**Product**
A tilting rotary welding positioner for the bench. It turns a workpiece slowly under the torch, so that a round seam stays in the flat position.

**Who needs it**
Small fabrication shops that weld flanges, pipe ends and housings, and now turn them by hand.

**What it must do**
- Table at least 300 mm across. It takes M12 clamp bolts, and fixtures with three M8 screws on a 100 or 120 mm circle.
- Carry 300 kg centred on the level table.
- Carry and turn 100 kg with the table vertical, its centre of mass 100 mm from the face and up to 50 mm off the axis.
- Weld seams 25 to 150 mm in diameter at about 300 mm/min, in either direction.
- Tilt to any angle from vertical, through level, to at least 30 degrees beyond. Set by hand, and locked without tools by a pull of 150 N at most.
- Start and stop while both hands are busy.
- Hold the work still when the drive stops or the power fails.
- Return 100 A of welding current without harm to bearings or gears.

**What it must fit**
- Feet within 300 x 460 mm of bench, held by M8 or M10 bolts. Other parts may overhang.
- Level table no more than 550 mm above the bench; whole machine under 750 mm at any tilt.
- 45 kg at most, for a two-person lift.
- 110 V, 60 Hz, through an IEC 60320 C13 lead.
- Welding return lead with a 13 mm bayonet pin.

**Environment**
Indoors, up to 40 °C, with spatter and grinding dust.

**Business**
- 1,000 a year, at a middle price.
- Made by a sheet-metal, welding and machining shop.
- Its tumbler takes short parts only, and there is no separate deburring station.

---

**What the work asks of the machine**

At 300 mm/min, a 25 mm seam needs 300 / (π × 25) = 3.8 rpm and a 150 mm seam 0.64 rpm. With the table vertical, 100 kg set 50 mm off the axis asks for 981 N × 0.05 m = 49 N m of table torque.

Two load cases size the structure. Level, 2.9 kN presses straight down. Vertical, 981 N hangs 100 mm in front of the face. That second case governs the tilt lock and the spindle. The program rates the machine higher, at 350 and 120 kg; the sums here use the brief's loads.

**Two uprights or one arm**

A single arm leaves one side of the work open. But the load and a head of about 25 kg make 3.2 kN, 88 mm from the nearer side plate: 281 N m of sideways bending. A flat 4 mm plate 184 mm wide would see 570 MPa.

Hung between two uprights, the left plate carries about 1.4 kN at a 37 mm arm, or some 105 MPa. S355 takes that, so there are two flanged 4 mm uprights, joined by three 20 mm tie rods.

The tilt axis stands 335 mm above the bench and the table face 142 mm from it, so the level table is at 477 mm. At the far end of the tilt the motor points down behind the frame, and its lowest corner is still 83 mm above the bench. The table is wider than the frame, so the uprights' tops are rounded to 65 mm. They pass 20 mm behind the table, which leaves room for M12 nuts.

With the table vertical, the load's centre lies 245 mm in front of the frame's middle. The pads end at 206 mm, and even feet of the full 460 mm would end at 230 mm. The load then tips the machine with 981 N × 0.039 m = 38 N m, and its own weight holds back less than twice as much. A knock could use that up, so the bench bolts are needed. The feet are 60 mm square tube with ends cut at 45 degrees, which leaves the bolt heads open from above.

**Holding any angle by hand**

An index pin gives only steps. A geared sector would also lift the load, but it adds a second gear drive to a middle-priced machine. A friction clamp on an arc slot gives every angle with one lever.

The vertical load makes 981 N × 0.242 m = 237 N m about the tilt axis, about 250 N m with the table's own weight. The clamp sits 67 mm from the axis. A disc of brake lining (friction about 0.4) grips the inside of the right upright, and a steel washer (0.15) the outside. At 20 N m on the lever, a greased M12 stud on a PTFE-lined thrust washer pulls about 14 kN. It then holds 14 kN × 0.55 × 0.067 m = 516 N m. The brief's 100 kg needs about 97 N at 100 mm, or 129 N if the thread runs dry. That only just balances the load: at 150 N the margin is 1.2 to 1.5, too little for friction alone, and a loosened lever lets the work fall. So before release the tilt needs the geared sector after all, with a hand-turned, self-locking worm that holds the load by itself.

The clamp nut's plain 16 mm sleeve runs in the 16.5 mm slot and meets its ends, so the stud's thread is never a stop. The lever is 118 mm long and turns a full circle 9 mm behind the table.

**Turning slowly and staying put**

A spur or planetary drive is more efficient, but needs a brake to hold an unbalanced load. A single-start worm with a lead angle of 2.9 degrees resists being driven backwards, so a bought 60:1 worm box is the core of the head.

A 24 V, 125 W gearmotor runs at 1,800 rpm through 6:1, which gives 1,800 / 360 = 5 rpm. Its 0.66 N m × 360, at about 35 % efficiency, leaves some 80 N m at the table.

A mains-voltage motor would save the power supply, but plain switching would put mains in the pedal lead, on a floor full of spatter. Here an enclosed supply feeds an isolated 24 V side. A guarded foot switch must stay pressed for the table to run; a toggle picks the direction and a knob the speed.

**A table on a 25 mm bore**

The worm box has a 25 mm hollow shaft. The vertical load acts 196 mm in front of its end: 192 N m, reversing in the steel every turn. On the bare shank that is 126 MPa before any keyway notch.

So the 42CrMo4 spindle has a 40 mm collar, drawn against the hollow shaft by an M12 screw. At 90 N m the screw pulls about 90 / (0.2 × 0.012) = 37.5 kN, which keeps the joint shut up to roughly 270 N m. The shank then sees mostly steady tension. The faceplate's hub is pressed 27 mm over the same collar, and keys carry the torque.

**Keeping weld current out of the gears**

Current takes every metal path it finds. A brush on the hub would need a curved face and would sit behind the clamp nuts. The back of the table's rim is flat, so a plain 25 x 32 mm copper-graphite block runs there, from radius 136 to 161 mm. Washers in the slots reach only 132 mm. At 100 A the brush carries 12.5 A/cm².

Four 10 mm² leads and a 50 mm² cable go on to the socket. Brush holder and socket bracket stand on glass laminate, so the frame has no link of its own to the return lead.

That alone spares the bearings only while the welding source's output is not earthed. An earthed one would also draw current through hub, bearings and earthed frame. So a 15 mm disc of glass laminate parts the faceplate from its hub. Six M6 screws hold the disc to the hub, and six more, from behind, hold the faceplate to the disc. No screw touches both, and the nearest gap is 2 mm, for the few volts that the brush and cable drop. The faceplate has no centre hole, which keeps spatter off the joint.

At 6 N m each screw pulls 6 / (0.2 × 0.006) = 5 kN, and six keep the joint shut up to about 280 N m. The vertical load asks for 981 N × 0.126 m = 124 N m. By a rough sum it shears the disc by 0.03 mm at the inner screws, 23 mm from the axis, which is 0.2 mm at the table's rim. This sag always points down, so it adds no run-out.

**Making a thousand a year**

Uprights, bracket and control box are laser-cut and folded, with one bend radius per piece. Holes close to the uprights' bends are drilled after folding. Feet are sawn from stock tube. Feet and uprights are too long to tumble, so the welder breaks their open edges by 0.2 mm with a flap wheel.

Spindle, bosses, pins, rods and washers are turned. The faceplate is a cut disc, turned and slotted; its face is skimmed after it is bolted to the disc on the hub. Laminate is routed, which asks for round inside corners; only the disc behind the table is turned. Gear units, motor, supply, pedal, brush, socket and lever are bought.

**Order of assembly**

Two sides are welded and coated. The head is built round the worm box: gearmotor, cheeks with bronze bushes and clamp nut, then brush gear. The tie rods join the sides, the head is lowered between them, and the pivot pins go in from outside, followed by the lever. Socket and control box are fitted and wired. The hub is pressed on the spindle and takes first the laminate disc, then the faceplate. This table slides into the hollow shaft and is drawn up from behind. Pedal and cover come last.

**Check against the brief**

- Table: 330 mm (300 asked), six slots for M12, M8 holes on 100 and 120 mm circles. Met.
- 300 kg level, 100 kg vertical: frame and spindle carry both by calculation, and turning needs 49 of about 80 N m. The worm box's bearings and aluminium case take 3 kN of thrust or 192 N m of overhung load, so before release both are to be checked against the maker's ratings. If those fall short, the table needs its own bearing ahead of the box. Carrying and turning are then to be tested. The 300 kg applies to the level table only.
- Seam speeds: 5 rpm covers 3.8, in either direction. The slow end isn't shown: 0.64 rpm is about 230 rpm at the motor, and the speed board's range down to that is to be worked out. Steadiness under load is to be tested.
- Tilt: 135 degrees, 45 beyond level (30 asked). Met.
- Lever pull: 97 to 129 N by calculation, with no margin. Not met until the sector holds the load; its room beside the left cheek over all 135 degrees, and the hand force to raise 100 kg with it, are to be checked. Friction is to be tested, with the lining at about 23 MPa under 14 kN.
- Hands-free start and stop: the table runs only while a foot presses the pedal. Met.
- Holding without power: the worm should hold; to be tested under vibration. If it creeps, the motor needs a brake.
- Weld return: brush, leads and socket are rated for 120 A or more. The faceplate is insulated from its hub, so no metal path leads through the bearings, even with an earthed source. Met by design. The joint is to be tested with an earthed source and grinding dust on it. Heat relaxes laminate under its screws: its temperature in a long run of seams is to be worked out against its limit of about 130 °C, and the screws' pull tested afterwards.
- Feet: 264 x 412 mm over the pads (300 x 460 allowed), 11 mm bolt holes. Met.
- Height: 477 mm level (limit 550), 651 mm at the worst tilt (limit 750). Met.
- Mass: 38 kg specified, estimated at 41 kg with pedal and wiring. Open: the tilt gears must stay within the 4 kg left, and the whole machine is to be weighed with them.
- Mains inlet and weld socket: a C14 inlet for the C13 lead, a 110 V supply, and a socket for the 13 mm bayonet pin. Met.
- Heat and dust: gasketed box and sealed gears; the temperature of supply and speed board in the closed box at 40 °C is to be worked out, then tested.
- Price: not costed; the tilt gears add to it. Open until the whole machine is costed at 1,000 a year.

Nothing holds the head once the lever is loose, so until the sector is in, the load must be supported first. The model still lacks the geared sector and its worm. Two trade-offs remain. The machine must be bolted down before it is loaded. And the brush panel can follow wear by only 7 mm while nuts stand under the table.

design.py (build123d, millimetres) builds the pieces and their assembly, and ends with product, the parts list, where each made piece names the folder of its shop programs. Its other words: bodies: what moves as one, the first standing still; joins: how the copies of a body hold; joints: a tree, each at 0 in the pose drawn; after: joints that move first; holds_by: the pair that keeps a setting, or hand, or load; stops: copies that meet at the end of a range; couples: gears, screws, belts and cables; followers: pushed along until they touch; springs: their two ends; order: each copy with the way it comes from, and how far; show: about six seconds of the product at work; stands: false if it is held, hung or bolted down; mounted: what a wall, door or bench holds; comes_out: pulls right out; carries: the load of its use; yearly: how many are made in a year; spec: the ratings, loads, sizes and flows of such a product; harnesses: wires and cables with their ends, holds and runs, cut to length; tolerances: datums, sizes and fits that matter, by piece. Part 1 of 2:

FILE: design.py
"""Bench welding positioner: a 330 table on a worm box, tilted by hand, run by a pedal."""
from math import degrees, pi, radians, tan

from build123d import *


# Ratings: 350 kg on the level table, 120 kg on the upright one
LEVEL_LOAD, UPRIGHT_LOAD, OVERHANG = 3430, 1180, 100
VOLTS, AMPS, WELD_AMPS = 110, 1.8, 120
MOTOR_VOLTS, MOTOR_AMPS = 24, 6.5  # motor, board, knob, toggle and pedal are isolated from the mains

# Frame
FOOT, FOOT_WALL, FOOT_R, FOOT_L, FOOT_X = 60, 3, 4, 410, 102
PAD_L, PAD_T, PAD_Y = 70, 6, 171
ANCHOR_D, ANCHOR_Y = 11, 189
DECK = PAD_T + FOOT
SIDE_X, SIDE_T, SIDE_W, SIDE_Y, SIDE_TOP, SIDE_R = 112, 4, 184, 6, 423, 65
FLANGE, FLANGE_TOP, CABLE_GAP_Z = 25, 316, 230
INSIDE = SIDE_X - SIDE_T
ROD_D, ROD_Z, ROD_SPAN = 20, 92, 148
RODS = [(SIDE_Y - ROD_SPAN / 2, ROD_Z), (SIDE_Y + ROD_SPAN / 2, ROD_Z), (-22, 251)]
DOUBLER_W, DOUBLER_H = 166, 52
EDGE_BREAK = 0.2  # feet and uprights are too long to tumble: their open edges are dressed by hand
BLIND = {6: (5, 14, 18), 8: (6.8, 18, 23), 12: (10.2, 24, 31)}  # blind threads: core size, tapped and drilled depth

# Tilt
PIVOT_Y, PIVOT_Z, TILT = -3, 335, 135
ARC_R, ARC_W, STUD_D = 67, 16.5, 12
BOSS_D, BOSS_SPIGOT, BOSS_LEFT, BOSS_RIGHT = 72, 67, 12, 5
PIN_FLANGE, PIN_FLANGE_T, PIN_D, PIN_CIRCLE = 64, 5, 36, 52
JOURNAL, JOURNAL_L, BUSH_D, END_PLAY, TIGHT = 25, 19, 30, 1, 0.05  # the clamp draws the head to the right
CHEEK, CHEEK_T, CHEEK_ARM, CHEEK_SINK = 94, 20, 85, 10
CLAMP_D, CLAMP_BORE, CLAMP_T = 30, 12.5, 6
THRUST_D, THRUST_T, THRUST_SINK = 24, 1.5, 1  # 20 N m on the lever gives 14 kN with the thread greased, 10.5 kN dry
LINING_D, LINING_T = 40, 3  # friction 0.4, and 0.15 outside: the clamp holds 520 N m (dry thread 390) against 300
NUT_D, NUT_L = 20, 19
SLEEVE_D, SLEEVE_OUT = 16, 1  # the nut's sleeve meets the slot's ends and carries both washers
LEVER_L, LEVER_HEX, LEVER_STUD, LEVER_ANGLE, LEVER_FREE, LEVER_TURNS = 118, 10, 30, 28, 180, 14
LEVER_HUB, LEVER_RISE, LEVER_ROOT_W, LEVER_TIP_W = 31, 57, 19, 12
LEVER_BACK, LEVER_BELLY = [(80, 50.5), (98, 55), (LEVER_L, LEVER_RISE)], [(91, 41), (109, 47.5), (LEVER_L, LEVER_RISE)]  # the arcs of its tip

# Drive: worm box 050 (hollow shaft 25 x 92, feet 80 x 70) and 90 frame gearmotor
TABLE_X, CENTRES = 22, 50
WORM_RATIO, MODULE, WORM_D = 60, 1.25, 25  # one start, lead angle 2.9 degrees
CASE_FOOT, CASE_TOP, CASE_L, CASE_W, CASE_WALL = 60, 84, 120, 85, 7
CASE_HOLES, CASE_FRONT_HOLES, CASE_HOLE_D = (80, 70), (-64, 40), 8.5
RAIL_W, RAIL_L, RAIL_SINK, CASE_WEB, FINS, FIN_PITCH = 19, 82, 3, 3, 3, 9
CAP_D, CAP_T, CAP_Y, CAP_RING, CAP_HOLES = 47, 4, -55.5, 53, 42
HOLLOW_D, HOLLOW_L, CASE_FACE, INPUT_Y = 40, 92, 43.5, 82
GEARHEAD, GEARHEAD_L, GEARHEAD_CIRCLE, GEARHEAD_OFFSET = 90, 75, 104, 18
MOTOR_D, MOTOR_L, MOTOR_CAP_Z, MOTOR_SHAFT = 88, 231, 203, 15
MOTOR_OUTLET, MOTOR_CABLE_D = (-44, 19, 160), 6.3

# Table and spindle; keyways to DIN 6885
TABLE_D, TABLE_T, TABLE_FACE = 330, 15, 142
SLOTS, SLOT_W, SLOT_IN, SLOT_OUT, TABLE_EDGE = 6, 13, 60, 120, 0.5
CHUCK_HOLES = [(50, 30), (60, 20)]  # radius and first angle of two sets of three M8
SPINDLE_D, COLLAR_D, COLLAR_L, TAIL_L, NOSE_L = 25, 40, 30, 91, 39
HUB_D, HUB_L, HUB_CIRCLE = 60, 67, 46
DISC_D, DISC_T, DISC_BORE, DISC_SEAT, DISC_SINK, DISC_CIRCLE = 90, 15, 30, 2, 8, 78  # keeps weld current out of the hub
HUB_GRIP, HUB_TIGHT = 27, 0.06  # the hub is pressed over the collar, which takes the bending
KEY_W, KEY_H, KEY_DEPTH, KEY_ROOF = 8, 7, 4, 15.8
KEYS = [(-38, 50), (50, 32)]  # middle from the collar, and length
END_D, END_T = 29.5, 8
TAIL_D, TAIL_BORE, TAIL_T = 38, 13, 10

# Weld return, in the head's frame
PLATE_W, PLATE_H, PLATE_T, PLATE_AT = 150, 70, 8, (5, 54)
SPACER_D, SPACER_L, SPACERS = 14, 60, [(2, 60), (46, 60)]  # the brush runs from radius 136 to 161; M12 washers in the slots reach 132
PANEL_T, PANEL_SLOT, STUD_AT = 6, 20, (-16, 93)
PANEL = [(-28, 105), (-28, 74), (-7, 74), (-7, 40), (10, 24), (54, 24), (54, 105)]
BRUSH_X, BRUSH_W, BRUSH_T, BRUSH_L = 24, 32, 25, 60
HOLDER_T, HOLDER_Z, HOLDER_TOP, HOLDER_H, HOLDER_TAIL, HOLDER_PLAY, HOLDER_HOLES = 2, 12, 105, 35, 22, 0.3, (36, 54)
SEAT_T, BRUSH_SPRING = 3, (18, 1.4)
LUG_T, LUG_L = 2.5, 32
PLATE_Y = -CASE_L / 2
PANEL_Y = PLATE_Y - PLATE_T - SPACER_L
HOLDER_Y = PANEL_Y - PANEL_T
BRUSH_Y = HOLDER_Y - HOLDER_T - HOLDER_PLAY - BRUSH_T / 2
BRUSH_Z = TABLE_FACE - TABLE_T - BRUSH_L
SEAT_Z = HOLDER_Z + HOLDER_T
BRUSH_SPRING_L = BRUSH_Z - SEAT_Z - 2 * SEAT_T

# Weld socket
BRACKET_T = 2.5
BRACKET_Y, BRACKET_Z, BRACKET_W, BRACKET_H, BRACKET_D, ROOF_W = -45, 325, 90, 50, 62, 62
INSULATOR_W, INSULATOR_H, INSULATOR_T, INSULATOR_SINK = 40, 80, 10, 6.5
BRACKET_HOLES, INSULATOR_HOLES = [(-11, -15), (-11, 15)], [(-25, -31), (-25, 31)]
SOCKET_X, SOCKET_HOLE, SOCKET_L, SOCKET_SPIGOT = -56, 26, 28, 6
CLIP_AT, CLIP_EYE, WELD_CABLE_D = (78, 279), (0, 15, 8), 11.6  # relieves the weld cable

# Control box, from the middle of its mounting face
SHEET = 1.5
BOX_W, BOX_L, BOX_H, BOX_Y, BOX_Z, LIP = 100, 184, 140, 4, 172, 17
COVER_HOLES, MOUNT_HOLES = (152, 120), [(y, z) for y in (-60, 60) for z in (-20, 45)]
GASKET_T, GASKET_GAP, GASKET_WINDOW = 1.5, 1, (BOX_L - 20, BOX_H - 2 * LIP)  # closed-cell foam, free and squeezed
KNOB_AT, TOGGLE_AT, DIAL = (-76, 20), (-36, 20), (35, 26, 0.5)
POT_LUG = 10  # keeps the potentiometer from turning
INLET_AT, GLAND_AT, FITTING_AT, EARTH_AT = (-44, 2), (-76, 38), (-74, -38), (-38, 68)
BOARD_SIZE, BOARD_HOLES, BOARD_T, BOARD_AT, STANDOFF_L = (100, 70), (90, 60), 1.6, (-2, 16), 8
SINK_AT, SINK_PINS, SINK_H = (22, 8), 25.4, 38
SUPPLY_SIZE, SUPPLY_HOLES, SUPPLY_AT, TERMINAL_Y, TERMINAL_Z = (82, 130, 43), (50, 100), (-51, -21), 58, 22

# Pedal, a catalogue foot switch, from the floor under the middle of its toe
PEDAL_AT, PEDAL_TURN = (-271, -253), 13
BASE_W, BASE_L, BASE_Z, BASE_TOP, DRAFT = 82, 220, 3, 10, 2
CHAMBER_Y, CHAMBER_L, RIM_Z, SEAL_T, POST_Z = 144, 92, 58, 3, 71
POSTS = [(x, y) for x in (-33, 33) for y in (108, 180)]
PEDAL_FEET = [(x, y) for x in (-31, 31) for y in (10, 196)]
PEDAL_HOLES = [(0, 9), (-33, 212), (33, 212)]
HOOD_WALL, HOOD_Z, HOOD_FRONT, HOOD_BACK, HOOD_TAPER, RIB_Y = 3, 6, -12, 192, 0.8, 38
ARCH, ARCH_INSIDE = [(77.5, 0), (69, 116), (44, 129)], [(74.5, 0), (66, 114), (43, 126)]
TOE_Y, TOE_Z, TOE_W, TOE_T, TOE_NOTCH, HEEL_W = 5, 49.5, 79, 7, 22, 98
TREADLE_L, TREADLE_WALL, TREADLE_FALL, TREAD = 92, 3, 4.5, 8
RIB_ANGLE, RIB_PITCH = 27, 9.6
RIBS = [(22, 35), (15, 36), (9, 37), (5, 38), (5, 39), (5, 40), (5, 41), (5, 42), (5, 33), (5, 15)]  # inner and outer end, from the toe on
SHAFT_Y, SHAFT_Z, SHAFT_D, EYE_D, STRIKER = 125, 26, 10, 17, (16, 6, 15)
SPRING_Y, PEDAL_SPRING, PEDAL_SPRING_L = 68, (16, 2), 30
SPIGOT_L = 10.6  # the spring's two spigots meet at the end of the stroke
SWITCH_AT, PEDAL_EARTH = (9, 139, BASE_TOP), (-20, 134)
PLUNGER_OUT, PLUNGER_TRAVEL = 3, 2.5

# Washers: plain and spring M6 and M8, toothed M4, spring M10
WASHER_T, TOOTHED_T, SPRING_WASHER_T = 1.6, 0.5, 2.2

UP, DOWN = (Align.CENTER, Align.CENTER, Align.MIN), (Align.CENTER, Align.CENTER, Align.MAX)
CUT = Mode.SUBTRACT
X, Y, Z = Vector(1, 0, 0), Vector(0, 1, 0), Vector(0, 0, 1)


def at(x, y, z, way):
    """A place whose z axis points this way."""
    return Plane((x, y, z), x_dir=Y if way.X else X, z_dir=way).location


def turned(*profile):
    """A body of revolution through (diameter, z) corners."""
    with BuildPart() as p:
        with BuildSketch(Plane.XZ):
            Polygon(*[(d / 2, z) for d, z in profile], align=None)
        revolve(axis=Axis.Z)
    return p.part


def ring(outside, bore, length, edge=0):
    with BuildPart() as p:
        Cylinder(outside / 2, length, align=UP)
        if edge:
            chamfer(p.edges().filter_by(GeomType.CIRCLE), edge)
        if bore:
            Hole(bore / 2)
    return p.part


def flange(root, out, up, width, reach, t):
    """A square bend of inner radius t that starts at root on the outer skin, and its leg."""
    with BuildPart() as p:
        with BuildSketch(Plane(root, x_dir=out, z_dir=out.cross(up))):
            with Locations((0, 2 * t)):
                Circle(2 * t)
                Circle(t, mode=CUT)
            Rectangle(2 * t, 2 * t, align=Align.MIN, mode=Mode.INTERSECT)
            with Locations((t, 2 * t)):
                Rectangle(t, reach - 2 * t, align=Align.MIN)
        extrude(amount=width / 2, both=True)
    return p.part


def blind(size):
    core, tapped, drilled = BLIND[size]
    return turned((0, 0), (size, 0), (size, -tapped), (core, -tapped), (core, -drilled), (0, -drilled - 0.3 * core))


def pin_circle():
    return PolarLocations(PIN_CIRCLE / 2, 3, 90)


# ---------------------------------------------------------------- frame
def make_foot():
    with BuildPart() as p:
        with BuildSketch(Plane.XZ):
            RectangleRounded(FOOT, FOOT, FOOT_R)
            RectangleRounded(FOOT - 2 * FOOT_WALL, FOOT - 2 * FOOT_WALL, FOOT_R - FOOT_WALL, mode=CUT)
        extrude(amount=FOOT_L / 2, both=True)
        with BuildSketch(Plane.YZ):
            Trapezoid(FOOT_L, FOOT, 45)
        extrude(amount=FOOT, both=True, mode=Mode.INTERSECT)
        ends = p.faces().sort_by(Axis.Y)
        fillet(ends[0].edges() + ends[-1].edges(), EDGE_BREAK)
        with GridLocations(0, 2 * ANCHOR_Y, 1, 2):
            Hole(ANCHOR_D / 2)
    return p.part


def make_pad():
    with BuildPart() as p:
        with BuildSketch():
            RectangleRounded(FOOT, PAD_L, 3)
            with Locations((0, ANCHOR_Y - PAD_Y)):
                Circle(ANCHOR_D / 2, mode=CUT)
        extrude(amount=PAD_T)
    return p.part


def upright(inward, rear_top):
    """The flanged plate; its outer face lies on x = 0."""
    bend = 2 * SIDE_T
    edges = [(-1, FLANGE_TOP), (1, rear_top)]
    with BuildPart() as p:
        with BuildSketch(Plane.YZ) as s:
            with Locations((SIDE_Y, DECK)):
                Rectangle(SIDE_W, SIDE_TOP - DECK, align=(Align.CENTER, Align.MIN))
            fillet(s.vertices().group_by(Axis.Y)[-1], SIDE_R)
            for way, top in edges:
                with Locations((SIDE_Y + way * SIDE_W / 2, top + SIDE_T / 2)):
                    Rectangle(2 * bend, top, align=(Align.CENTER, Align.MAX), mode=CUT)
                    SlotCenterToCenter(2 * bend + 2, SIDE_T, mode=CUT)  # bend relief
            with Locations((PIVOT_Y, PIVOT_Z)):
                Circle(BOSS_SPIGOT / 2, mode=CUT)
            with Locations(RODS):
                Circle(4.5, mode=CUT)
        extrude(amount=SIDE_T, dir=inward)
        for way, top in edges:
            root = (0, SIDE_Y + way * (SIDE_W / 2 - bend), (DECK + top) / 2)
            add(flange(root, Y * way, inward, top - DECK, FLANGE, SIDE_T))
    return p.part


def left_plate():
    with BuildPart() as p:
        add(upright(X, CABLE_GAP_Z))
        with Locations(at(0, BOX_Y, BOX_Z, X)), Locations(MOUNT_HOLES):
            Hole(2)
        with Locations(at(0, BRACKET_Y, BRACKET_Z, X)), Locations(INSULATOR_HOLES):
            Hole(2)
        with Locations(at(0, *CLIP_AT, X)):
            Hole(2)
    return p.part


def right_plate():
    play = degrees((ARC_W - SLEEVE_D - 0.2) / 2 / ARC_R)
    with BuildPart() as p:
        add(upright(-X, FLANGE_TOP))
        with BuildSketch(Plane.YZ):
            with BuildLine(mode=Mode.PRIVATE):
                arc = CenterArc((PIVOT_Y, PIVOT_Z), ARC_R, 90 - TILT + play, TILT - 2 * play)
            SlotArc(arc, ARC_W)
        extrude(amount=SIDE_T, both=True, mode=CUT)
    return p.part


def dressed(plate):
    """Breaks the edges of an upright's top, arc slot and flanges."""
    with BuildPart() as p:
        add(plate)
        free = [e for e in p.edges() if max(v.Z for v in e.vertices()) > PIVOT_Z or abs(e.center().X) > FLANGE - 1]
        chamfer([e for e in free if e.length > FLANGE and not e.is_closed], EDGE_BREAK)
    return p.part


def make_left_upright():
    return dressed(left_plate())


def make_right_upright():
    return dressed(right_plate())


def make_doubler():
    with BuildPart() as p:
        with BuildSketch():
            Rectangle(DOUBLER_W, DOUBLER_H)
            with GridLocations(DOUBLER_W, 0, 2, 1):
                SlotCenterToCenter(DOUBLER_W - ROD_SPAN, ROD_D + 4, mode=CUT)
        extrude(amount=SIDE_T)
    return p.part


def make_tie_rod():
    with BuildPart() as p:
        add(ring(ROD_D, 0, 2 * INSIDE, 1))
        with Locations(at(0, 0, 0, -Z), at(0, 0, 2 * INSIDE, Z)):
            add(blind(8), mode=CUT)
    return p.part


# ---------------------------------------------------------------- tilt
def boss(height):
    """Its spigot centres it in the upright for welding, and seats the whole of the pin's flange."""
    with BuildPart() as p:
        Cylinder(BOSS_D / 2, height, align=DOWN)
        Cylinder(BOSS_SPIGOT / 2 - 0.15, SIDE_T, align=UP)
        Hole(PIN_D / 2)
        chamfer(p.edges().group_by(Axis.Z)[-1], 0.5)
        with pin_circle():
            Hole(3)
    return p.part


def make_left_boss():
    return boss(BOSS_LEFT)


def make_right_boss():
    return boss(BOSS_RIGHT)


def pivot_pin(cheek_face):
    shank = SIDE_X - cheek_face - END_PLAY
    with BuildPart() as p:
        Cylinder(PIN_FLANGE / 2, PIN_FLANGE_T, align=DOWN)
        Cylinder(PIN_D / 2 - 0.05, shank, align=UP)
        Cylinder(JOURNAL / 2 - 0.08, shank + JOURNAL_L, align=UP)
        rims = p.edges().filter_by(GeomType.CIRCLE).sort_by(Axis.Z)
        chamfer([rims[0], rims[-1]], 0.8)
        with pin_circle():
            Hole(3.3)
        with Locations(at(0, 0, -PIN_FLANGE_T, -Z)):
            add(blind(8), mode=CUT)  # takes a puller
    return p.part


def make_left_pin():
    return pivot_pin(CASE_TOP + CHEEK_T - TABLE_X)


def make_right_pin():
    return pivot_pin(CASE_FOOT + CHEEK_T + TABLE_X)


def cheek(reach):
    """x runs toward the motor; the worm box bears on z = 0."""
    with BuildPart() as p:
        with BuildSketch(), Locations((-CHEEK / 2 - 5, 0)):
            RectangleRounded(CHEEK / 2 + 5 + reach, CHEEK, 2, align=(Align.MIN, Align.CENTER))
        extrude(amount=CHEEK_T)
        Hole(BUSH_D / 2)
        with Locations((0, 0, CHEEK_T)), GridLocations(*CASE_HOLES, 2, 2):
            CounterBoreHole(4.5, 7, CHEEK_SINK)
    return p.part


def make_left_cheek():
    return cheek(CHEEK / 2 + 5)


def make_right_cheek():
    with BuildPart() as p:
        add(cheek(CHEEK_ARM))
        with Locations((ARC_R, 0)):
            Hole(NUT_D / 2)
    return p.part


def make_clamp_washer():
    with BuildPart() as p:
        add(ring(CLAMP_D, CLAMP_BORE, CLAMP_T, 0.5))
        with Locations((0, 0, CLAMP_T)):
            Hole(THRUST_D / 2 + 0.1, THRUST_SINK)
        Hole(SLEEVE_D / 2 + 0.1, 2 * SLEEVE_OUT)
    return p.part


def make_clamp_nut():
    # pressed into the cheek; its collar backs the lining
    gap = INSIDE - TABLE_X - CASE_FOOT - CHEEK_T
    with BuildPart() as p:
        Cylinder(LINING_D / 2, gap - LINING_T, align=UP)
        Cylinder(SLEEVE_D / 2, gap + SIDE_T + SLEEVE_OUT, align=UP)
        Cylinder((NUT_D + TIGHT) / 2, NUT_L, align=DOWN)
        rims = p.edges().sort_by(Axis.Z)
        chamfer([rims[0], rims[-1]], 0.4)
        Hole(STUD_D / 2)
    return p.part


def make_friction_washer():
    return ring(LINING_D, SLEEVE_D + 0.2, LINING_T)


def make_lever():
    """Handle, hexagon and M12 stud; z = 0 lies under the handle's hub."""
    with BuildPart() as p:
        with BuildSketch(Plane.XZ) as s:
            with BuildLine():
                Polyline(LEVER_BELLY[0], (88, 43.5), (4, 11.5), (4, 28.5), LEVER_BACK[0])
                back = ThreePointArc(LEVER_BACK)
                ThreePointArc(LEVER_BELLY)
            make_face()
            fillet(s.vertices().sort_by(Axis.X)[-2:], 2)
        extrude(amount=LEVER_ROOT_W, both=True)
        with BuildSketch():
            Polygon((0, -LEVER_ROOT_W / 2), (LEVER_L, -LEVER_TIP_W / 2), (LEVER_L, LEVER_TIP_W / 2), (0, LEVER_ROOT_W / 2), align=None)
        extrude(amount=2 * LEVER_RISE, mode=Mode.INTERSECT)
        flanks = p.faces().sort_by(Axis.Y)
        fillet(flanks[0].edges() + flanks[-1].edges(), 1.5)
        groove = Plane.XZ * back.trim(0.03, 0.7)
        with BuildSketch(Plane(groove @ 0, x_dir=Y, z_dir=groove % 0)), GridLocations(3.2, 0, 3, 1):  # grip grooves
            Circle(0.9)
        sweep(path=groove, mode=CUT)
        with BuildSketch(Plane.XZ) as s:
            Polygon((0, 0), (14, 0), (14, 16), (10, LEVER_HUB), (0, LEVER_HUB), align=None)
            fillet(s.vertices().group_by(Axis.Y)[-1].sort_by(Axis.X)[-1], 2)
        revolve(axis=Axis.Z)
        with BuildSketch():
            RegularPolygon(9.5, 6, major_radius=False)
        extrude(amount=-LEVER_HEX)
        Cylinder(STUD_D / 2, LEVER_HEX + LEVER_STUD, align=DOWN)
    return p.part


def make_lever_screw():
    with BuildPart() as p:
        add(ring(14, 0, 5, 0.8))
        with BuildSketch(Plane.XY.offset(5)):
            RegularPolygon(2.5, 6, major_radius=False)
        extrude(amount=-3, mode=CUT)
    return p.part


# ---------------------------------------------------------------- drive
def motor_circle():
    return PolarLocations(GEARHEAD_CIRCLE / 2, 4, 45)


def make_worm_box():
    """Output along z, worm along y."""
    width, middle, inner = CASE_FOOT + CASE_TOP, (CASE_FOOT - CASE_TOP) / 2, CASE_W / 2 - RAIL_W
    (hole_x, slot_x), bolt_z, face = CASE_FRONT_HOLES, CASE_HOLES[1] / 2, Plane.XZ.offset(CASE_L / 2)
    with BuildPart() as frame:  # one of the two foot frames; its nut pockets open to the side
        with BuildSketch(Plane.XY.offset(inner)), Locations((middle, 0)):
            RectangleRounded(width, CASE_L, 1)
            with GridLocations(0, CASE_L, 1, 2):
                Rectangle(RAIL_L, 2 * RAIL_SINK, mode=CUT)
        extrude(amount=RAIL_W)
        fillet(frame.edges().filter_by(Axis.Y).group_by(Axis.Z)[-1].group_by(SortBy.LENGTH)[0], 1.5)
        with BuildSketch(Plane.XY.offset(CASE_W / 2)), Locations((middle, 0)):
            Rectangle(width - 2 * CASE_WALL, CASE_L - 2 * CASE_WALL)
            Rectangle(width, 50, mode=CUT)
            Rectangle(76, CASE_L, mode=CUT)
        extrude(amount=CASE_WEB - RAIL_W, mode=CUT)
        with BuildSketch(Plane.XY.offset(inner)), Locations((slot_x + 2, 0)), GridLocations(0, 84, 1, 2):  # windows in the webs
            RectangleRounded(19, 6, 1.5)
        extrude(amount=CASE_WEB, mode=CUT)
        with BuildSketch(face.offset(-RAIL_SINK)), Locations((middle, inner + RAIL_W / 2)):  # channel between the pads
            RectangleRounded(RAIL_L - 2, RAIL_W - 5, 1.5)
        channel = extrude(amount=-2, taper=10, mode=CUT)
        with BuildSketch(face):  # corner pockets, cored round the bolt seats
            with Locations((hole_x - 10, bolt_z - 2), (slot_x + 11.5, bolt_z - 2)):
                RectangleRounded(12, 12, 1)
            with Locations((hole_x, bolt_z), (slot_x, bolt_z)):
                SlotCenterToCenter(4, 14, rotation=90, mode=CUT)
        pockets = extrude(amount=-5, mode=CUT)
        with BuildSketch(face):  # a round hole by the worm, an open slot by the foot
            with Locations((hole_x, bolt_z)):
                Circle(CASE_HOLE_D / 2)
            SlotCenterPoint((slot_x, CASE_W / 2), (slot_x, bolt_z), CASE_HOLE_D)
        bolts = extrude(amount=-CASE_WALL, mode=CUT)
        mirror([channel, pockets, bolts], Plane.XZ, mode=CUT)
    with BuildSketch() as rim:  # round the worm's cap, with four tapped ears
        Circle(CAP_RING / 2)
        with GridLocations(CAP_HOLES, CAP_HOLES, 2, 2):
            Circle(5.5)
    with BuildPart() as p:
        add(frame.part)
        mirror(about=Plane.XY)
        with BuildSketch(*[Plane.XY.offset(FIN_PITCH * (k - FINS // 2)) for k in range(FINS)]) as s:  # cooling fins
            Rectangle(110, 108)
            chamfer(s.vertices(), 8)
        extrude(amount=0.7, both=True)
        Cylinder(50, 2 * CASE_FACE)
        Cylinder(35, HOLLOW_L)
        with Locations(at(-CENTRES, PLATE_Y, 0, Y)):
            Cylinder(CAP_RING / 2, INPUT_Y - PLATE_Y, align=UP)
        with BuildSketch(face), Locations((-CENTRES, 0)):
            add(rim.sketch)
            Rectangle(CASE_TOP - CENTRES, 2 * inner, align=(Align.MAX, Align.CENTER))
        extrude(amount=-CASE_WALL)
        with BuildSketch(face):  # pocket beside the cap
            with Locations((7 - CASE_TOP, 0)):
                RectangleRounded(10, 2 * inner - 2, 1)
            with Locations((-CENTRES, 0)):
                add(rim.sketch, mode=CUT)
                Circle(CAP_RING / 2 + 1.5, mode=CUT)
        extrude(amount=-4, mode=CUT)
        with Locations(at(-CENTRES, PLATE_Y, 0, -Y)):
            Hole(CAP_D / 2, CAP_Y - PLATE_Y)
            with GridLocations(CAP_HOLES, CAP_HOLES, 2, 2):
                Hole(2.5, CASE_WALL - 1)
        with BuildSketch(Plane(at(GEARHEAD_OFFSET - CENTRES, INPUT_Y, 0, Y))):
            RectangleRounded(GEARHEAD, GEARHEAD, 6)
            with motor_circle():
                Circle(3, mode=CUT)
        extrude(amount=-12)
        with Locations(at(-CENTRES, INPUT_Y, 0, Y)):
            CounterBoreHole(WORM_D / 2 + 0.05, 17, 4, 120.1)
        with Locations(at(-CENTRES, 0, 0, Y)):
            Cylinder(15, 50, mode=CUT)
        Cylinder(40, 14.2, mode=CUT)
        Hole(HOLLOW_D / 2 + 0.05)
        with Locations(at(0, 0, CASE_FACE, Z), at(0, 0, -CASE_FACE, -Z)), PolarLocations(42.5, 4, 45):
            Hole(4, 12)
        with Locations(at(CASE_FOOT, 0, 0, X), at(-CASE_TOP, 0, 0, -X)), GridLocations(*CASE_HOLES, 2, 2):
            Hole(CASE_HOLE_D / 2, CASE_WALL)
    return p.part


def keyed_sleeve(outside, bore, length, key, roof):
    with BuildPart() as p:
        with BuildSketch():
            Circle(outside / 2)
            Circle(bore / 2, mode=CUT)
            Rectangle(roof, key, align=(Align.MIN, Align.CENTER), mode=CUT)
        extrude(amount=length)
        Cone(bore / 2 + 1, bore / 2, 1, align=UP, mode=CUT)
    return p.part


def make_worm():
    """The worm box's hollow input; z = 0 lies beside the wheel's middle."""
    lead, r = pi * MODULE, WORM_D / 2
    with BuildPart() as groove:
        with BuildLine():
            Helix(lead, lead, r)
        with BuildSketch(Plane.XZ):
            Polygon((r - 1.6, -0.4), (r + 1.6, -1.6), (r + 1.6, 1.6), (r - 1.6, 0.4), align=None)
        sweep(is_frenet=True)
    with BuildPart() as p:
        add(turned((0, -38), (WORM_D, -38), (WORM_D, -24), (20, -24), (20, -15), (WORM_D + 2 * MODULE, -15), (WORM_D + 2 * MODULE, 15), (20, 15), (20, 37), (0, 37)))
        for k in range(-5, 5):
            add(Pos(0, 0, k * lead) * groove.part, mode=CUT)
        add(at(0, 0, INPUT_Y - 5, -Z) * keyed_sleeve(WORM_D, MOTOR_SHAFT, 40, 5, 9.8))
    return p.part


def make_hollow_shaft():
    """The worm box's output, with its wheel."""
    r, width = MODULE * WORM_RATIO / 2, 14
    twist = degrees(width * MODULE / WORM_D / r)
    with BuildSketch() as wheel:
        Circle(r - 1.6)
        with PolarLocations(r, WORM_RATIO, -twist / 2):
            Polygon((-1.8, -1.3), (0, -0.9), (MODULE, -0.4), (MODULE, 0.4), (0, 0.9), (-1.8, 1.3), align=None)
        Circle(HOLLOW_D / 2 - 1, mode=CUT)
    with BuildPart() as p:
        add(Pos(0, 0, -width / 2) * Solid.extrude_linear_with_rotation(wheel.face(), (0, 0, 0), (0, 0, width), twist))
        add(at(0, 0, HOLLOW_L / 2, -Z) * keyed_sleeve(HOLLOW_D, SPINDLE_D, HOLLOW_L, KEY_W, KEY_ROOF))
    return p.part


def make_gearmotor():
    with BuildPart() as p:
        with BuildSketch():
            RectangleRounded(GEARHEAD, GEARHEAD, 6)
            with motor_circle():
                Circle(3.3, mode=CUT)
        extrude(amount=GEARHEAD_L)
        with BuildSketch(Plane.XY.offset(GEARHEAD_L - 10)):  # seam under the motor flange
            Rectangle(GEARHEAD, GEARHEAD)
            RectangleRounded(GEARHEAD - 1, GEARHEAD - 1, 6, mode=CUT)
        extrude(amount=0.6, mode=CUT)
        add(turned((0, GEARHEAD_L), (MOTOR_D - 2, GEARHEAD_L), (MOTOR_D - 2, 97), (MOTOR_D - 4, 98), (MOTOR_D, 98), (MOTOR_D, 182.5),
                   (MOTOR_D - 1, 183), (MOTOR_D, 183.5), (MOTOR_D, MOTOR_L - 1), (MOTOR_D - 2, MOTOR_L), (0, MOTOR_L)))
        with BuildSketch(Plane.XY.offset(MOTOR_CAP_Z)):  # pads round the brush caps
            Circle(MOTOR_D / 2 + 0.7)
            Rectangle(36, 2 * MOTOR_D, mode=Mode.INTERSECT)
        extrude(amount=18, both=True)
        with Locations(at(0, 0, MOTOR_CAP_Z, Y)):
            Cylinder(12.5, MOTOR_D + 10)
        with Locations((0, 0, MOTOR_L)), PolarLocations(37, 2):
            Hole(4.5, 5)
        with Locations((-GEARHEAD_OFFSET, 0)):
            Cylinder(16.95, 3, align=DOWN)
            add(turned((0, -3), (MOTOR_SHAFT + 0.1, -3), (MOTOR_SHAFT + 0.1, 14.9), (20, 14.9), (20, 20.1), (0, 20.1)), mode=CUT)
        with Locations(MOTOR_OUTLET):
            Box(18, 18, 20, align=UP)  # cable outlet
    return p.part


def make_motor_cap():
    with BuildPart() as p:
        add(ring(19, 0, 3, 0.8))
        with Locations((0, 0, 3)):
            Box(1.5, 10, 3, mode=CUT)
    return p.part


def make_motor_shaft():
    with BuildPart() as p:
        with Locations((0, 0, 20)):
            Cylinder(MOTOR_SHAFT / 2, 58, align=DOWN)
            Cylinder(9.5, 5, align=DOWN)
        with Locations((MOTOR_SHAFT / 2 - 0.5, 0, -23)):
            Box(5, 5, 25)  # its key
    return p.part


def make_spindle():
    """z = 0 is the collar face that bears on the hollow shaft."""
    with BuildPart() as p:
        with Locations((0, 0, -TAIL_L)):
            add(ring(SPINDLE_D - 0.03, 0, TAIL_L + COLLAR_L + NOSE_L, 1))
        add(ring(COLLAR_D + HUB_TIGHT, 0, COLLAR_L, 0.5))
        fillet([e for e in p.edges().filter_by(GeomType.CIRCLE).filter_by_position(Axis.Z, -1, COLLAR_L + 1) if e.radius < SPINDLE_D / 2], 1)
        for z, length in KEYS:
            with BuildSketch(Plane(at(SPINDLE_D / 2 - KEY_DEPTH, 0, z, X))):
                SlotOverall(length, KEY_W, rotation=90)
            extrude(amount=KEY_DEPTH, mode=CUT)
        with Locations(at(0, 0, -TAIL_L, -Z)):
            add(blind(12), mode=CUT)
        with Locations((0, 0, COLLAR_L + NOSE_L)):
            add(blind(8), mode=CUT)
    return p.part


def key(length):
    with BuildPart() as p:
        with BuildSketch():
            SlotOverall(length, KEY_W, rotation=90)
        extrude(amount=KEY_H)
    return p.part


def hub_circle():
    return PolarLocations(HUB_CIRCLE / 2, 6, 30)


def table_circle():
    return PolarLocations(DISC_CIRCLE / 2, 6)


def make_hub():
    with BuildPart() as p:
        add(ring(HUB_D, COLLAR_D, HUB_GRIP))
        chamfer(p.edges().group_by(Axis.Z)[0].sort_by(SortBy.RADIUS)[0], 1)
        with Locations((0, 0, HUB_GRIP)):
            add(keyed_sleeve(HUB_D, SPINDLE_D, HUB_L - HUB_GRIP, KEY_W, KEY_ROOF))
        with Locations((0, 0, HUB_L)), hub_circle():
            add(blind(6), mode=CUT)
    return p.part


def make_table_insulator():
    """Parts the faceplate from the hub: no screw touches both. z = 0 is its back."""
    with BuildPart() as p:
        add(ring(DISC_D, DISC_BORE, DISC_T, 0.5))
        Cylinder(HUB_D / 2 + 0.05, DISC_SEAT, align=UP, mode=CUT)  # centres it on the hub
        with table_circle():
            Hole(3.3)
        with Locations((0, 0, DISC_T)), hub_circle():
            CounterBoreHole(3.3, 5.5, DISC_SINK)  # the heads stay 2 below the faceplate
    return p.part


def make_end_washer():
    with BuildPart() as p:
        add(ring(END_D, 0, END_T, 0.3))
        with Locations((0, 0, END_T)):
            CounterSinkHole(4.5, 8.96, counter_sink_angle=90)
    return p.part


def make_tail_washer():
    return ring(TAIL_D, TAIL_BORE, TAIL_T, 0.5)


def make_faceplate():
    with BuildPart() as p:
        add(ring(TABLE_D, 0, TABLE_T, 1))
        Cylinder(DISC_D / 2 + 0.05, DISC_SEAT, align=UP, mode=CUT)  # centres it on the insulator
        with BuildSketch(), PolarLocations((SLOT_IN + SLOT_OUT) / 2, SLOTS):
            SlotCenterToCenter(SLOT_OUT - SLOT_IN, SLOT_W)  # for M12 clamp bolts
        extrude(amount=TABLE_T, mode=CUT)
        chamfer(p.edges(Select.LAST).filter_by(Plane.XY), TABLE_EDGE)
        with Locations((0, 0, TABLE_T)), table_circle():
            CounterSinkHole(3, 3 + TABLE_EDGE, counter_sink_angle=90)
        for radius, angle in CHUCK_HOLES:
            with Locations((0, 0, TABLE_T)), PolarLocations(radius, 3, angle):
                CounterSinkHole(4, 4 + TABLE_EDGE, counter_sink_angle=90)
    return p.part


# ---------------------------------------------------------------- weld return
PLATE_HOLES = [(TABLE_X + x, CASE_HOLES[1] / 2) for x in CASE_FRONT_HOLES]


def make_brush_plate():
    with BuildPart() as p:
        with BuildSketch(), Locations(PLATE_AT):
            RectangleRounded(PLATE_W, PLATE_H, 2)
        extrude(amount=PLATE_T)
        with Locations(SPACERS):
            Hole(3)
        with Locations((0, 0, PLATE_T)), Locations(PLATE_HOLES):
            CounterSinkHole(3.3, 6.72, counter_sink_angle=90)
    return p.part


def make_spacer():
    return ring(SPACER_D, 6.6, SPACER_L, 0.5)


def make_brush_panel():
    with BuildPart() as p:
        with BuildSketch() as s:
            Polygon(*PANEL, align=None)
            fillet(s.vertices().sort_by_distance((*PANEL[2], 0))[0], 4)
            with Locations([(x, z - PANEL_SLOT / 2) for x, z in SPACERS]):  # the panel moves up as the brush wears
                SlotCenterToCenter(PANEL_SLOT, 6.6, rotation=90, mode=CUT)
        extrude(amount=PANEL_T)
        with Locations(STUD_AT):
            Hole(3.3)
        with Locations([(BRUSH_X, z) for z in HOLDER_HOLES]):
            Hole(2.25)
    return p.part


def make_brush_holder():
    """A folded sleeve with a tail that ends in the spring's seat."""
    t, bend = HOLDER_T, 2 * HOLDER_T
    wide, deep = (size + 2 * (t + HOLDER_PLAY) for size in (BRUSH_W, BRUSH_T))
    middle = HOLDER_TOP - HOLDER_H / 2
    with BuildPart() as p:
        with BuildSketch():
            with Locations((0, middle)):
                Rectangle(wide - 2 * bend, HOLDER_H)
            with Locations((0, HOLDER_Z + bend)):
                Rectangle(HOLDER_TAIL, middle - HOLDER_Z, align=(Align.CENTER, Align.MIN))
            with Locations([(0, y) for y in HOLDER_HOLES]):
                Circle(2.25, mode=CUT)
        extrude(amount=t)
        add(flange((wide / 2 - bend, middle, 0), X, Z, HOLDER_H, deep - t - 0.3, t))
        add(flange((bend - wide / 2, middle, 0), -X, Z, HOLDER_H, deep - bend, t))
        add(flange((-wide / 2, middle, deep - bend), Z, X, HOLDER_H, wide, t))
        add(flange((0, HOLDER_Z + bend, 0), -Y, Z, HOLDER_TAIL, deep - bend, t))
        with Locations(at(0, HOLDER_Z, deep / 2, Y)):
            Hole(3.15, t)
    return p.part


def make_brush():
    with BuildPart() as p:
        Box(BRUSH_W, BRUSH_T, BRUSH_L, align=UP)
        chamfer(p.edges().filter_by(Axis.Z), 1.5)
        Hole(3.15, 3)
    return p.part


def make_spring_seat():
    outside, wire = BRUSH_SPRING
    with BuildPart() as p:
        Cylinder(3, HOLDER_T, align=DOWN)
        Cylinder(outside / 2, SEAT_T, align=UP)
        Cylinder(outside / 2 - wire - 0.3, SEAT_T + 9, align=UP)
        chamfer(p.edges().sort_by(Axis.Z)[-1], 1)
    return p.part


def cable_lug(barrel, hole=6.4):
    with BuildPart() as p:
        with BuildSketch():
            Circle(9)
            Rectangle(18, 12, align=(Align.MIN, Align.CENTER))
            Circle(hole / 2, mode=CUT)
        extrude(amount=LUG_T)
        with Locations(at(LUG_L, 0, LUG_T, -X)):
            Cylinder(barrel / 2, 16, align=UP)
    return p.part


def make_cable_clip():
    with BuildPart() as p:
        with Locations((0, -5)):
            Box(12, 5 + CLIP_EYE[1], 2, align=(Align.CENTER, Align.MIN, Align.MIN))
        Hole(2.25)
        with Locations(at(*CLIP_EYE, X)):
            Cylinder(CLIP_EYE[2], 12)
            Hole(WELD_CABLE_D / 2)
    return p.part


def make_insulator():
    """x runs rearward from the bracket's face; z = 0 bears the bracket."""
    with BuildPart() as p:
        with BuildSketch():
            RectangleRounded(INSULATOR_W, INSULATOR_H, 5, align=(Align.MAX, Align.CENTER))
        extrude(amount=INSULATOR_T)
        with Locations([at(*h, 0, -Z) for h in INSULATOR_HOLES]):
            CounterBoreHole(2.25, 5, INSULATOR_SINK)
        with Locations([at(*h, INSULATOR_T, Z) for h in BRACKET_HOLES]):
            CounterBoreHole(2.75, 5, INSULATOR_SINK)  # sunk heads keep the bracket off earth
    return p.part


def make_socket_bracket():
    t, bend = BRACKET_T, 2 * BRACKET_T
    roof_x, top = ROOF_W / 2 + bend - BRACKET_W, BRACKET_H / 2
    with BuildPart() as p:
        with BuildSketch(Plane.XZ):
            with Locations((-BRACKET_W / 2, 0)):
                Rectangle(BRACKET_W - 2 * bend, BRACKET_H)
            with Locations((roof_x, top)):
                Rectangle(ROOF_W, 2 * bend, mode=CUT)
            with Locations((roof_x + (ROOF_W + t) / 2, top)):
                SlotCenterToCenter(2 * bend + 1, t, rotation=90, mode=CUT)
            with Locations((SOCKET_X, 0)):
                Circle(SOCKET_HOLE / 2, mode=CUT)
                Rectangle(SOCKET_HOLE + 6, 4, mode=CUT)  # keys the socket
        extrude(amount=-t)
        add(flange((roof_x, 0, top - bend), Z, Y, ROOF_W, BRACKET_D, t))
        add(flange((bend - BRACKET_W, 0, -t), -X, Y, BRACKET_H - bend, BRACKET_D, t))
        with Locations((-BRACKET_W, BRACKET_D, 0)):
            Box(t, BRACKET_D - bend - 1, BRACKET_H, align=(Align.MIN, Align.MAX, Align.CENTER))
        with Locations((t + 0.3 - BRACKET_W, BRACKET_D, top)):
            Box(bend, BRACKET_D - bend - 1, t, align=(Align.MIN, Align.MAX, Align.MAX))
        add(flange((-bend, t, 0), X, -Y, BRACKET_H, 21, t))
        with Locations(at(0, 0, 0, X)), Locations(BRACKET_HOLES):
            Hole(2.75, t)
    return p.part


def make_socket_shell():
    with BuildPart() as p:
        add(turned((0, 0), (40, 0), (38, 12), (34, 12), (33, 8), (24.5, 8), (24.5, 8.3), (0, 8.3)))
        Cylinder(SOCKET_HOLE / 2 - 0.2, SOCKET_SPIGOT, align=DOWN)
        Box(SOCKET_HOLE + 5.6, 3.6, SOCKET_SPIGOT, align=DOWN)  # two keys
        Hole(9)
        with BuildSketch(Plane.XY.offset(3)):
            RegularPolygon(9.5, 6, major_radius=False, rotation=30)
        extrude(amount=6, mode=CUT)
        with Locations((0, 0, 8)), PolarLocations(14, 4, 45):
            Hole(1.2, 0.5)
    return p.part


def make_socket_contact():
    """Takes the 13 mm bayonet pin of a welding lead (IEC 60974-12)."""
    with BuildPart() as p:
        with BuildSketch(Plane.XY.offset(3)):
            RegularPolygon(9.5, 6, major_radius=False, rotation=30)
        extrude(amount=6)
        with Locations((0, 0, -SOCKET_L)):
            Cylinder(9, SOCKET_L + 3, align=UP)
            Hole(5)
        with Locations((0, 0, 9)):
            Hole(6.55, 22)
        with Locations((0, -5.5, 9)):
            Hole(2.5, 16)
    return p.part


# ---------------------------------------------------------------- controls
def front(x, z):
    return at(x, -BOX_L / 2, z, -Y)


def rear(x, z):
    return at(x, BOX_L / 2, z, Y)


def make_control_box():
    """A pan, open to the left, with two lips for the cover."""
    # corner seams and reliefs are welded shut and dressed before coating; the beads are left out
    t, bend = SHEET, 2 * SHEET
    long, high = BOX_L - 2 * bend, BOX_H - 2 * bend
    with BuildPart() as p:
        Box(t, long, high, align=(Align.MAX, Align.CENTER, Align.CENTER))
        for s in (-1, 1):
            add(flange((0, s * long / 2, 0), Y * s, -X, high, BOX_W, t))
            add(flange((0, 0, s * high / 2), Z * s, -X, long, BOX_W - bend, t))
            add(flange((bend - BOX_W, 0, s * BOX_H / 2), -X, Z * -s, long + 2 * t - 1, LIP, t))
            with Locations((-bend - 1, s * (BOX_L - t) / 2, 0)):  # the walls widen to close the corners
                Box(BOX_W - bend - 1, t, BOX_H, align=(Align.MAX, Align.CENTER, Align.CENTER))
            with Locations((-bend - 1, 0, s * (BOX_H - t) / 2)):
                Box(BOX_W - 2 * bend - 1, long + 2 * t - 1, t, align=(Align.MAX, Align.CENTER, Align.CENTER))
        for place, d in [(front(*KNOB_AT), 9.5), (front(*TOGGLE_AT), 12.5), (rear(*GLAND_AT), 12.5), (rear(*FITTING_AT), 20.5),
                         (front(*KNOB_AT) * Pos(POT_LUG, 0), 3.2), (at(*EARTH_AT, -BOX_H / 2, Z), 4)]:
            with Locations(place):
                Hole(d / 2, t)
        with Locations(rear(*INLET_AT)):
            Box(27.5, 47.5, bend, mode=CUT)
        with Locations(at(0, 0, 0, X)), Locations(MOUNT_HOLES):
            Hole(2.4, t)
        with Locations(at(0, *BOARD_AT, X)), GridLocations(*BOARD_HOLES, 2, 2):
            Hole(2.1, t)
        with Locations((*SUPPLY_AT, -BOX_H / 2)), GridLocations(*SUPPLY_HOLES, 2, 2):
            Hole(2.25, t)
        with Locations(at(-BOX_W, 0, 0, X)), GridLocations(*COVER_HOLES, 2, 2):
            Hole(2.7, t)
    return p.part


def make_cover(t=SHEET):
    with BuildPart() as p:
        with BuildSketch():
            RectangleRounded(BOX_L, BOX_H, 3)
            with GridLocations(*COVER_HOLES, 2, 2):
                Circle(2.5, mode=CUT)
        extrude(amount=t)
    return p.part


def make_cover_gasket():
    with BuildPart() as p:
        add(make_cover(GASKET_T))
        Box(*GASKET_WINDOW, GASKET_T, align=UP, mode=CUT)
    return p.part


def make_power_supply():
    wide, long, high = SUPPLY_SIZE
    with BuildPart() as p:
        Box(wide, long, high, align=UP)
        with Locations((0, TERMINAL_Y, TERMINAL_Z)):
            Box(wide, long - 2 * TERMINAL_Y, high, align=UP, mode=CUT)  # over the terminal block
        with GridLocations(*SUPPLY_HOLES, 2, 2):
            Hole(2, 6)
    return p.part


def make_speed_board():
    with BuildPart() as p:
        Box(*BOARD_SIZE, BOARD_T, align=UP)
        with GridLocations(*BOARD_HOLES, 2, 2):
            Hole(1.6)
        with Locations(SINK_AT), GridLocations(SINK_PINS, 0, 2, 1):
            Hole(1.25)
    return p.part


def make_heat_sink():
    """The chopper's transistor and diode are clipped to the two sides of its web."""
    with BuildPart() as p:
        with BuildSketch():
            Rectangle(35, 1.5)
            with GridLocations(SINK_PINS, 0, 2, 1):
                Circle(2.3)
                with GridLocations(4.2, 0, 3, 1):
                    Rectangle(1, 13)
        extrude(amount=SINK_H)
        with GridLocations(SINK_PINS, 0, 2, 1):
            Cylinder(1.15, 3.5, align=DOWN)
    return p.part


def make_potentiometer():
    with BuildPart() as p:
        with Locations((0, 0, -SHEET)):
            Cylinder(12, 12, align=DOWN)
            Cylinder(4.5, 7, align=UP)
            with Locations((POT_LUG, 0)):
                Cylinder(1.3, SHEET, align=UP)
        Hole(3.05, 8)
        with Locations((0, -14, -10)), GridLocations(6, 0, 3, 1):
            Box(3, 10, 0.6)
    return p.part


def make_dial_plate():
    with BuildPart() as p:
        with Locations((0, 4)):
            Box(*DIAL, align=UP)
        Hole(4.75)
    return p.part


def make_knob():
    with BuildPart() as p:
        add(turned((16, 0), (26, 0), (26, 3), (24, 4), (23, 16), (21, 17), (0, 17), (0, 14), (6, 14), (6, 5), (16, 5)))
        with Locations((0, 0, 4)), PolarLocations(14.5, 8, 22.5):
            Cylinder(4, 13, align=UP, mode=CUT)
        with Locations(at(0, 0, 10, -Y)):
            Cylinder(1.5, 13, align=UP, mode=CUT)
    return p.part


def make_toggle():
    with BuildPart() as p:
        with Locations((0, 0, -SHEET)):
            Box(16, 30, 20, align=DOWN)
            Cylinder(6, 9, align=UP)
        with Locations((0, 0, 7)):
            Sphere(4.05, mode=CUT)
        with Locations((0, 0, -SHEET - 20)), GridLocations(0, 11, 1, 3):
            Box(4.8, 0.8, 7, align=DOWN)
    return p.part


def make_toggle_lever():
    with BuildPart() as p:
        Cone(2.8, 3.8, 20, align=UP)
        Sphere(4)
        with Locations((0, 0, 20)):
            Sphere(4)
    return p.part


def make_inlet():
    with BuildPart() as p:
        Box(31, 51, 2.5, align=UP)
        Box(27, 47, 20, align=DOWN)
        with Locations((0, 0, -SHEET - 0.1)):
            Box(28.5, 8, 2, align=DOWN)  # catches
        with Locations((0, 12, 2.5)):
            Box(24, 16, 16, align=DOWN, mode=CUT)
        with Locations((-7, 14, -13.5), (7, 14, -13.5), (0, 10, -13.5)):
            Box(2, 4, 13, align=UP)
        with Locations((0, -16, 2.5)):
            Box(19, 11, 3, align=UP)  # rocker
        with Locations((0, -3, 2.5)):
            Box(24, 8, 1, align=UP)  # fuse drawer
        with Locations((0, 0, -20)), GridLocations(0, 10, 1, 3):
            Box(4.8, 0.8, 7, align=DOWN)
    return p.part


def gland(thread, flats, length, bore):
    with BuildPart() as p:
        with BuildSketch():
            RegularPolygon(flats / 2, 6, major_radius=False)
        extrude(amount=3.5)
        add(turned((0, -8), (thread, -8), (thread, 5.5), (flats + 1.8, 5.5), (flats + 1.8, length - 6), (flats - 3, length), (0, length)))
        Hole(bore / 2)
    return p.part


def make_conduit_gland():
    with BuildPart() as p:
        add(gland(20, 25, 22, 9))
        with Locations((0, 0, 22)):
            Hole(7, 18)  # the conduit ends on a shoulder
    return p.part


# ---------------------------------------------------------------- pedal
def drafted(low, high, radius):
    """A block between two rows of (z, width, front, back), with round corners."""
    with BuildPart() as p:
        ConvexPolyhedron([(s * width / 2, y, z) for z, width, *ends in (low, high) for y in ends for s in (-1, 1)])
        fillet(p.edges().filter_by_position(Axis.Z, low[0] + 1, high[0] - 1), radius)
    return p.part

def hood_form(arch, inset, blocks):
    """The blocks, trimmed by the sloping arch and the four screw wells."""
    with BuildPart() as p:
        ConvexPolyhedron([(s * k * x, y, k * z) for s in (-1, 1) for y, k in ((HOOD_FRONT, 1), (HOOD_BACK, HOOD_TAPER)) for x, z in arch])
        fillet([e for e in p.edges() if e.length > HOOD_BACK and e.center().Z > RIM_Z], 6 - inset)
        add(blocks[0] + blocks[1:], mode=Mode.INTERSECT)
        for x, y in POSTS:
            with BuildSketch(Plane.XY.offset(POST_Z + HOOD_WALL - inset)):
                SlotCenterPoint((1.5 * x, y if y < CHAMBER_Y else y + 16), (x, y), 11 + 2 * inset)
            extrude(amount=60, taper=-1.5, mode=CUT)
    return p.part


def hood_room():
    """Foot room, switch cover, shaft guard and the way for the base."""
    with BuildPart() as p:
        add(hood_form(ARCH_INSIDE, HOOD_WALL, [drafted((0, 170, -20, 91), (130, 170, -20, 89), 1),
                                               drafted((0, 78, 70, 99), (130, 70, 70, 97), 1),
                                               drafted((RIM_Z, 78, 100.5, 187), (130, 70, 101.5, 177), 4),
                                               drafted((0, 114, 70, 139), (RIM_Z, 111, 72, 137), 3)]))
        add(drafted((0, 92, 75, 197), (RIM_Z, 89, 77, 195), 1))
        for s in (-1, 1):  # a rib up each side wall
            ConvexPolyhedron([(s * x, RIB_Y + side * half, z) for z, half, *xs in ((HOOD_Z, 0.6, 68, 80), (125, 1.7, 58, 80))
                              for x in xs for side in (-1, 1)], mode=CUT)
    return p.part


def make_pedal_hood():
    with BuildPart() as p:
        add(hood_form(ARCH, 0, [drafted((HOOD_Z, 170, HOOD_FRONT + 0.5, 94), (130, 170, HOOD_FRONT + 3, 92), 1),
                                drafted((RIM_Z + 1, 84, 70, 190), (130, 76, 70, 180), 7),
                                drafted((RIM_Z, 88, 65, 191.5), (RIM_Z + HOOD_WALL, 87, 65, 191), 8),
                                drafted((HOOD_Z, 120, 60, 142), (RIM_Z + HOOD_WALL, 117, 60, 140), 6)]))
        add(hood_room(), mode=CUT)
        with Locations((0, 0, POST_Z)), Locations(POSTS):
            Hole(2.25, HOOD_WALL)
    return p.part


def chamber_wall(height):
    with BuildPart() as p:
        with BuildSketch(), Locations((0, CHAMBER_Y)):
            RectangleRounded(BASE_W, CHAMBER_L, 7)
            RectangleRounded(BASE_W - 10, CHAMBER_L - 10, 4, mode=CUT)
        extrude(amount=height)
    return p.part


def make_pedal_seal():
    with BuildPart() as p:
        add(chamber_wall(SEAL_T))
        with Locations(POSTS):
            Hole(5.2)
    return p.part


def make_pedal_base():
    with BuildPart() as p:
        with BuildSketch(Plane.XY.offset(BASE_Z)), Locations((0, BASE_L / 2)):
            RectangleRounded(BASE_W + 1, BASE_L, 7)
        extrude(amount=BASE_TOP - BASE_Z, taper=DRAFT)
        with Locations((0, 0, BASE_TOP)):
            add(chamber_wall(RIM_Z - SEAL_T - BASE_TOP))
            with Locations(POSTS):
                Cone(6.5, 4.5, POST_Z - BASE_TOP, align=UP)
            with Locations((0, SPRING_Y)):
                Cone(5.5, 4.5, SPIGOT_L, align=UP)
            with Locations((0, SHAFT_Y - STRIKER[1] / 2)):
                Box(STRIKER[0], 12, 8, align=(Align.CENTER, Align.MAX, Align.MIN))  # the striker rests on it
            with Locations(PEDAL_HOLES[0]), GridLocations(24, 0, 2, 1):
                Hole(3.5, 0.3)  # ejector marks
        with Locations(PEDAL_HOLES):
            Hole(2.5)
        with Locations((0, 0, POST_Z)), Locations(POSTS):
            Hole(2, 11)
        with Locations(PEDAL_EARTH):
            Hole(2)
        with Locations(at(0, SHAFT_Y, SHAFT_Z, X)):
            Hole(SHAFT_D / 2)
        with Locations(PEDAL_ENTRY):
            Hole(10, 10)
    return p.part


def make_treadle():
    """A skirted plate that falls from the toe; its skirts run on down to the shaft as two arms."""
    top = Plane(Pos(0, TOE_Y, TOE_Z) * Rot(-TREADLE_FALL, 0, 0))
    heel, rise = top.from_local_coords((0, TREADLE_L)), tan(radians(RIB_ANGLE))
    side = [(TOE_W / 2, TOE_Y), (HEEL_W / 2, heel.Y), (HEEL_W / 2, SHAFT_Y + EYE_D)]
    with BuildPart() as p:
        with BuildSketch(Plane.YZ):
            Polygon((TOE_Y, TOE_Z), (TOE_Y, TOE_Z - TOE_T), (SPRING_Y, SHAFT_Z + 8), (SHAFT_Y - 2, SHAFT_Z - 8), (SHAFT_Y + 2, SHAFT_Z + 8), (heel.Y, heel.Z), align=None)
            with Locations((SHAFT_Y, SHAFT_Z)):
                Circle(EYE_D / 2)
        extrude(amount=HEEL_W, both=True)
        with BuildSketch() as plan:
            Polygon(*side, *[(-x, y) for x, y in side[::-1]], align=None)
            with Locations((0, TOE_Y)):  # lets a driver reach the floor screw
                Circle(TOE_NOTCH / 2, mode=CUT)
            fillet(plan.vertices().group_by(Axis.Y)[0], 4)
        extrude(amount=2 * TOE_Z, mode=Mode.INTERSECT)
        fillet([e for e in p.faces().sort_by(Axis.Z)[-1].edges() if e.center().Y < heel.Y - 1], 1)
        with Locations((0, heel.Y)):
            Box(BASE_W + 0.5, CHAMBER_L, TOE_Z, align=(Align.CENTER, Align.MIN, Align.MIN), mode=CUT)
        with BuildSketch(top.offset(-TREADLE_WALL)):  # cored from below
            with Locations((0, TREADLE_L / 2 + 5)):
                Trapezoid(BASE_W, TREADLE_L - 18, 86, rotation=180)
        extrude(amount=-SHAFT_Z, mode=CUT)
        with BuildSketch(top):  # herringbone ribs
            for k, ends in enumerate(RIBS):
                inner, outer = (Vector(x, RIB_PITCH * k + rise * x - 7) for x in ends)
                SlotCenterPoint((inner + outer) / 2, outer, 2.2)
            mirror(about=Plane.YZ)
        extrude(amount=0.8, taper=20)
        with Locations((0, SPRING_Y, BASE_TOP + PEDAL_SPRING_L)):
            Cylinder(PEDAL_SPRING[0] / 2 + 1, TREADLE_WALL, align=UP)
            Cone(4.5, 5.5, SPIGOT_L, align=DOWN)
        with Locations(at(0, SHAFT_Y, SHAFT_Z, X)):  # its sealed shaft and its striker
            Cylinder(SHAFT_D / 2 - 0.03, HEEL_W + 4)
        with Locations((0, SHAFT_Y, SHAFT_Z)):
            Box(*STRIKER, align=DOWN)
    return p.part


def make_microswitch():
    with BuildPart() as p:
        Box(28, 16, 14, align=UP)
        with Locations(PLUNGER):
            Hole(1.55, 6)
        with Locations((-4, 10, 9), (6, 10, 9)):
            Box(0.6, 6, 4)
    return p.part
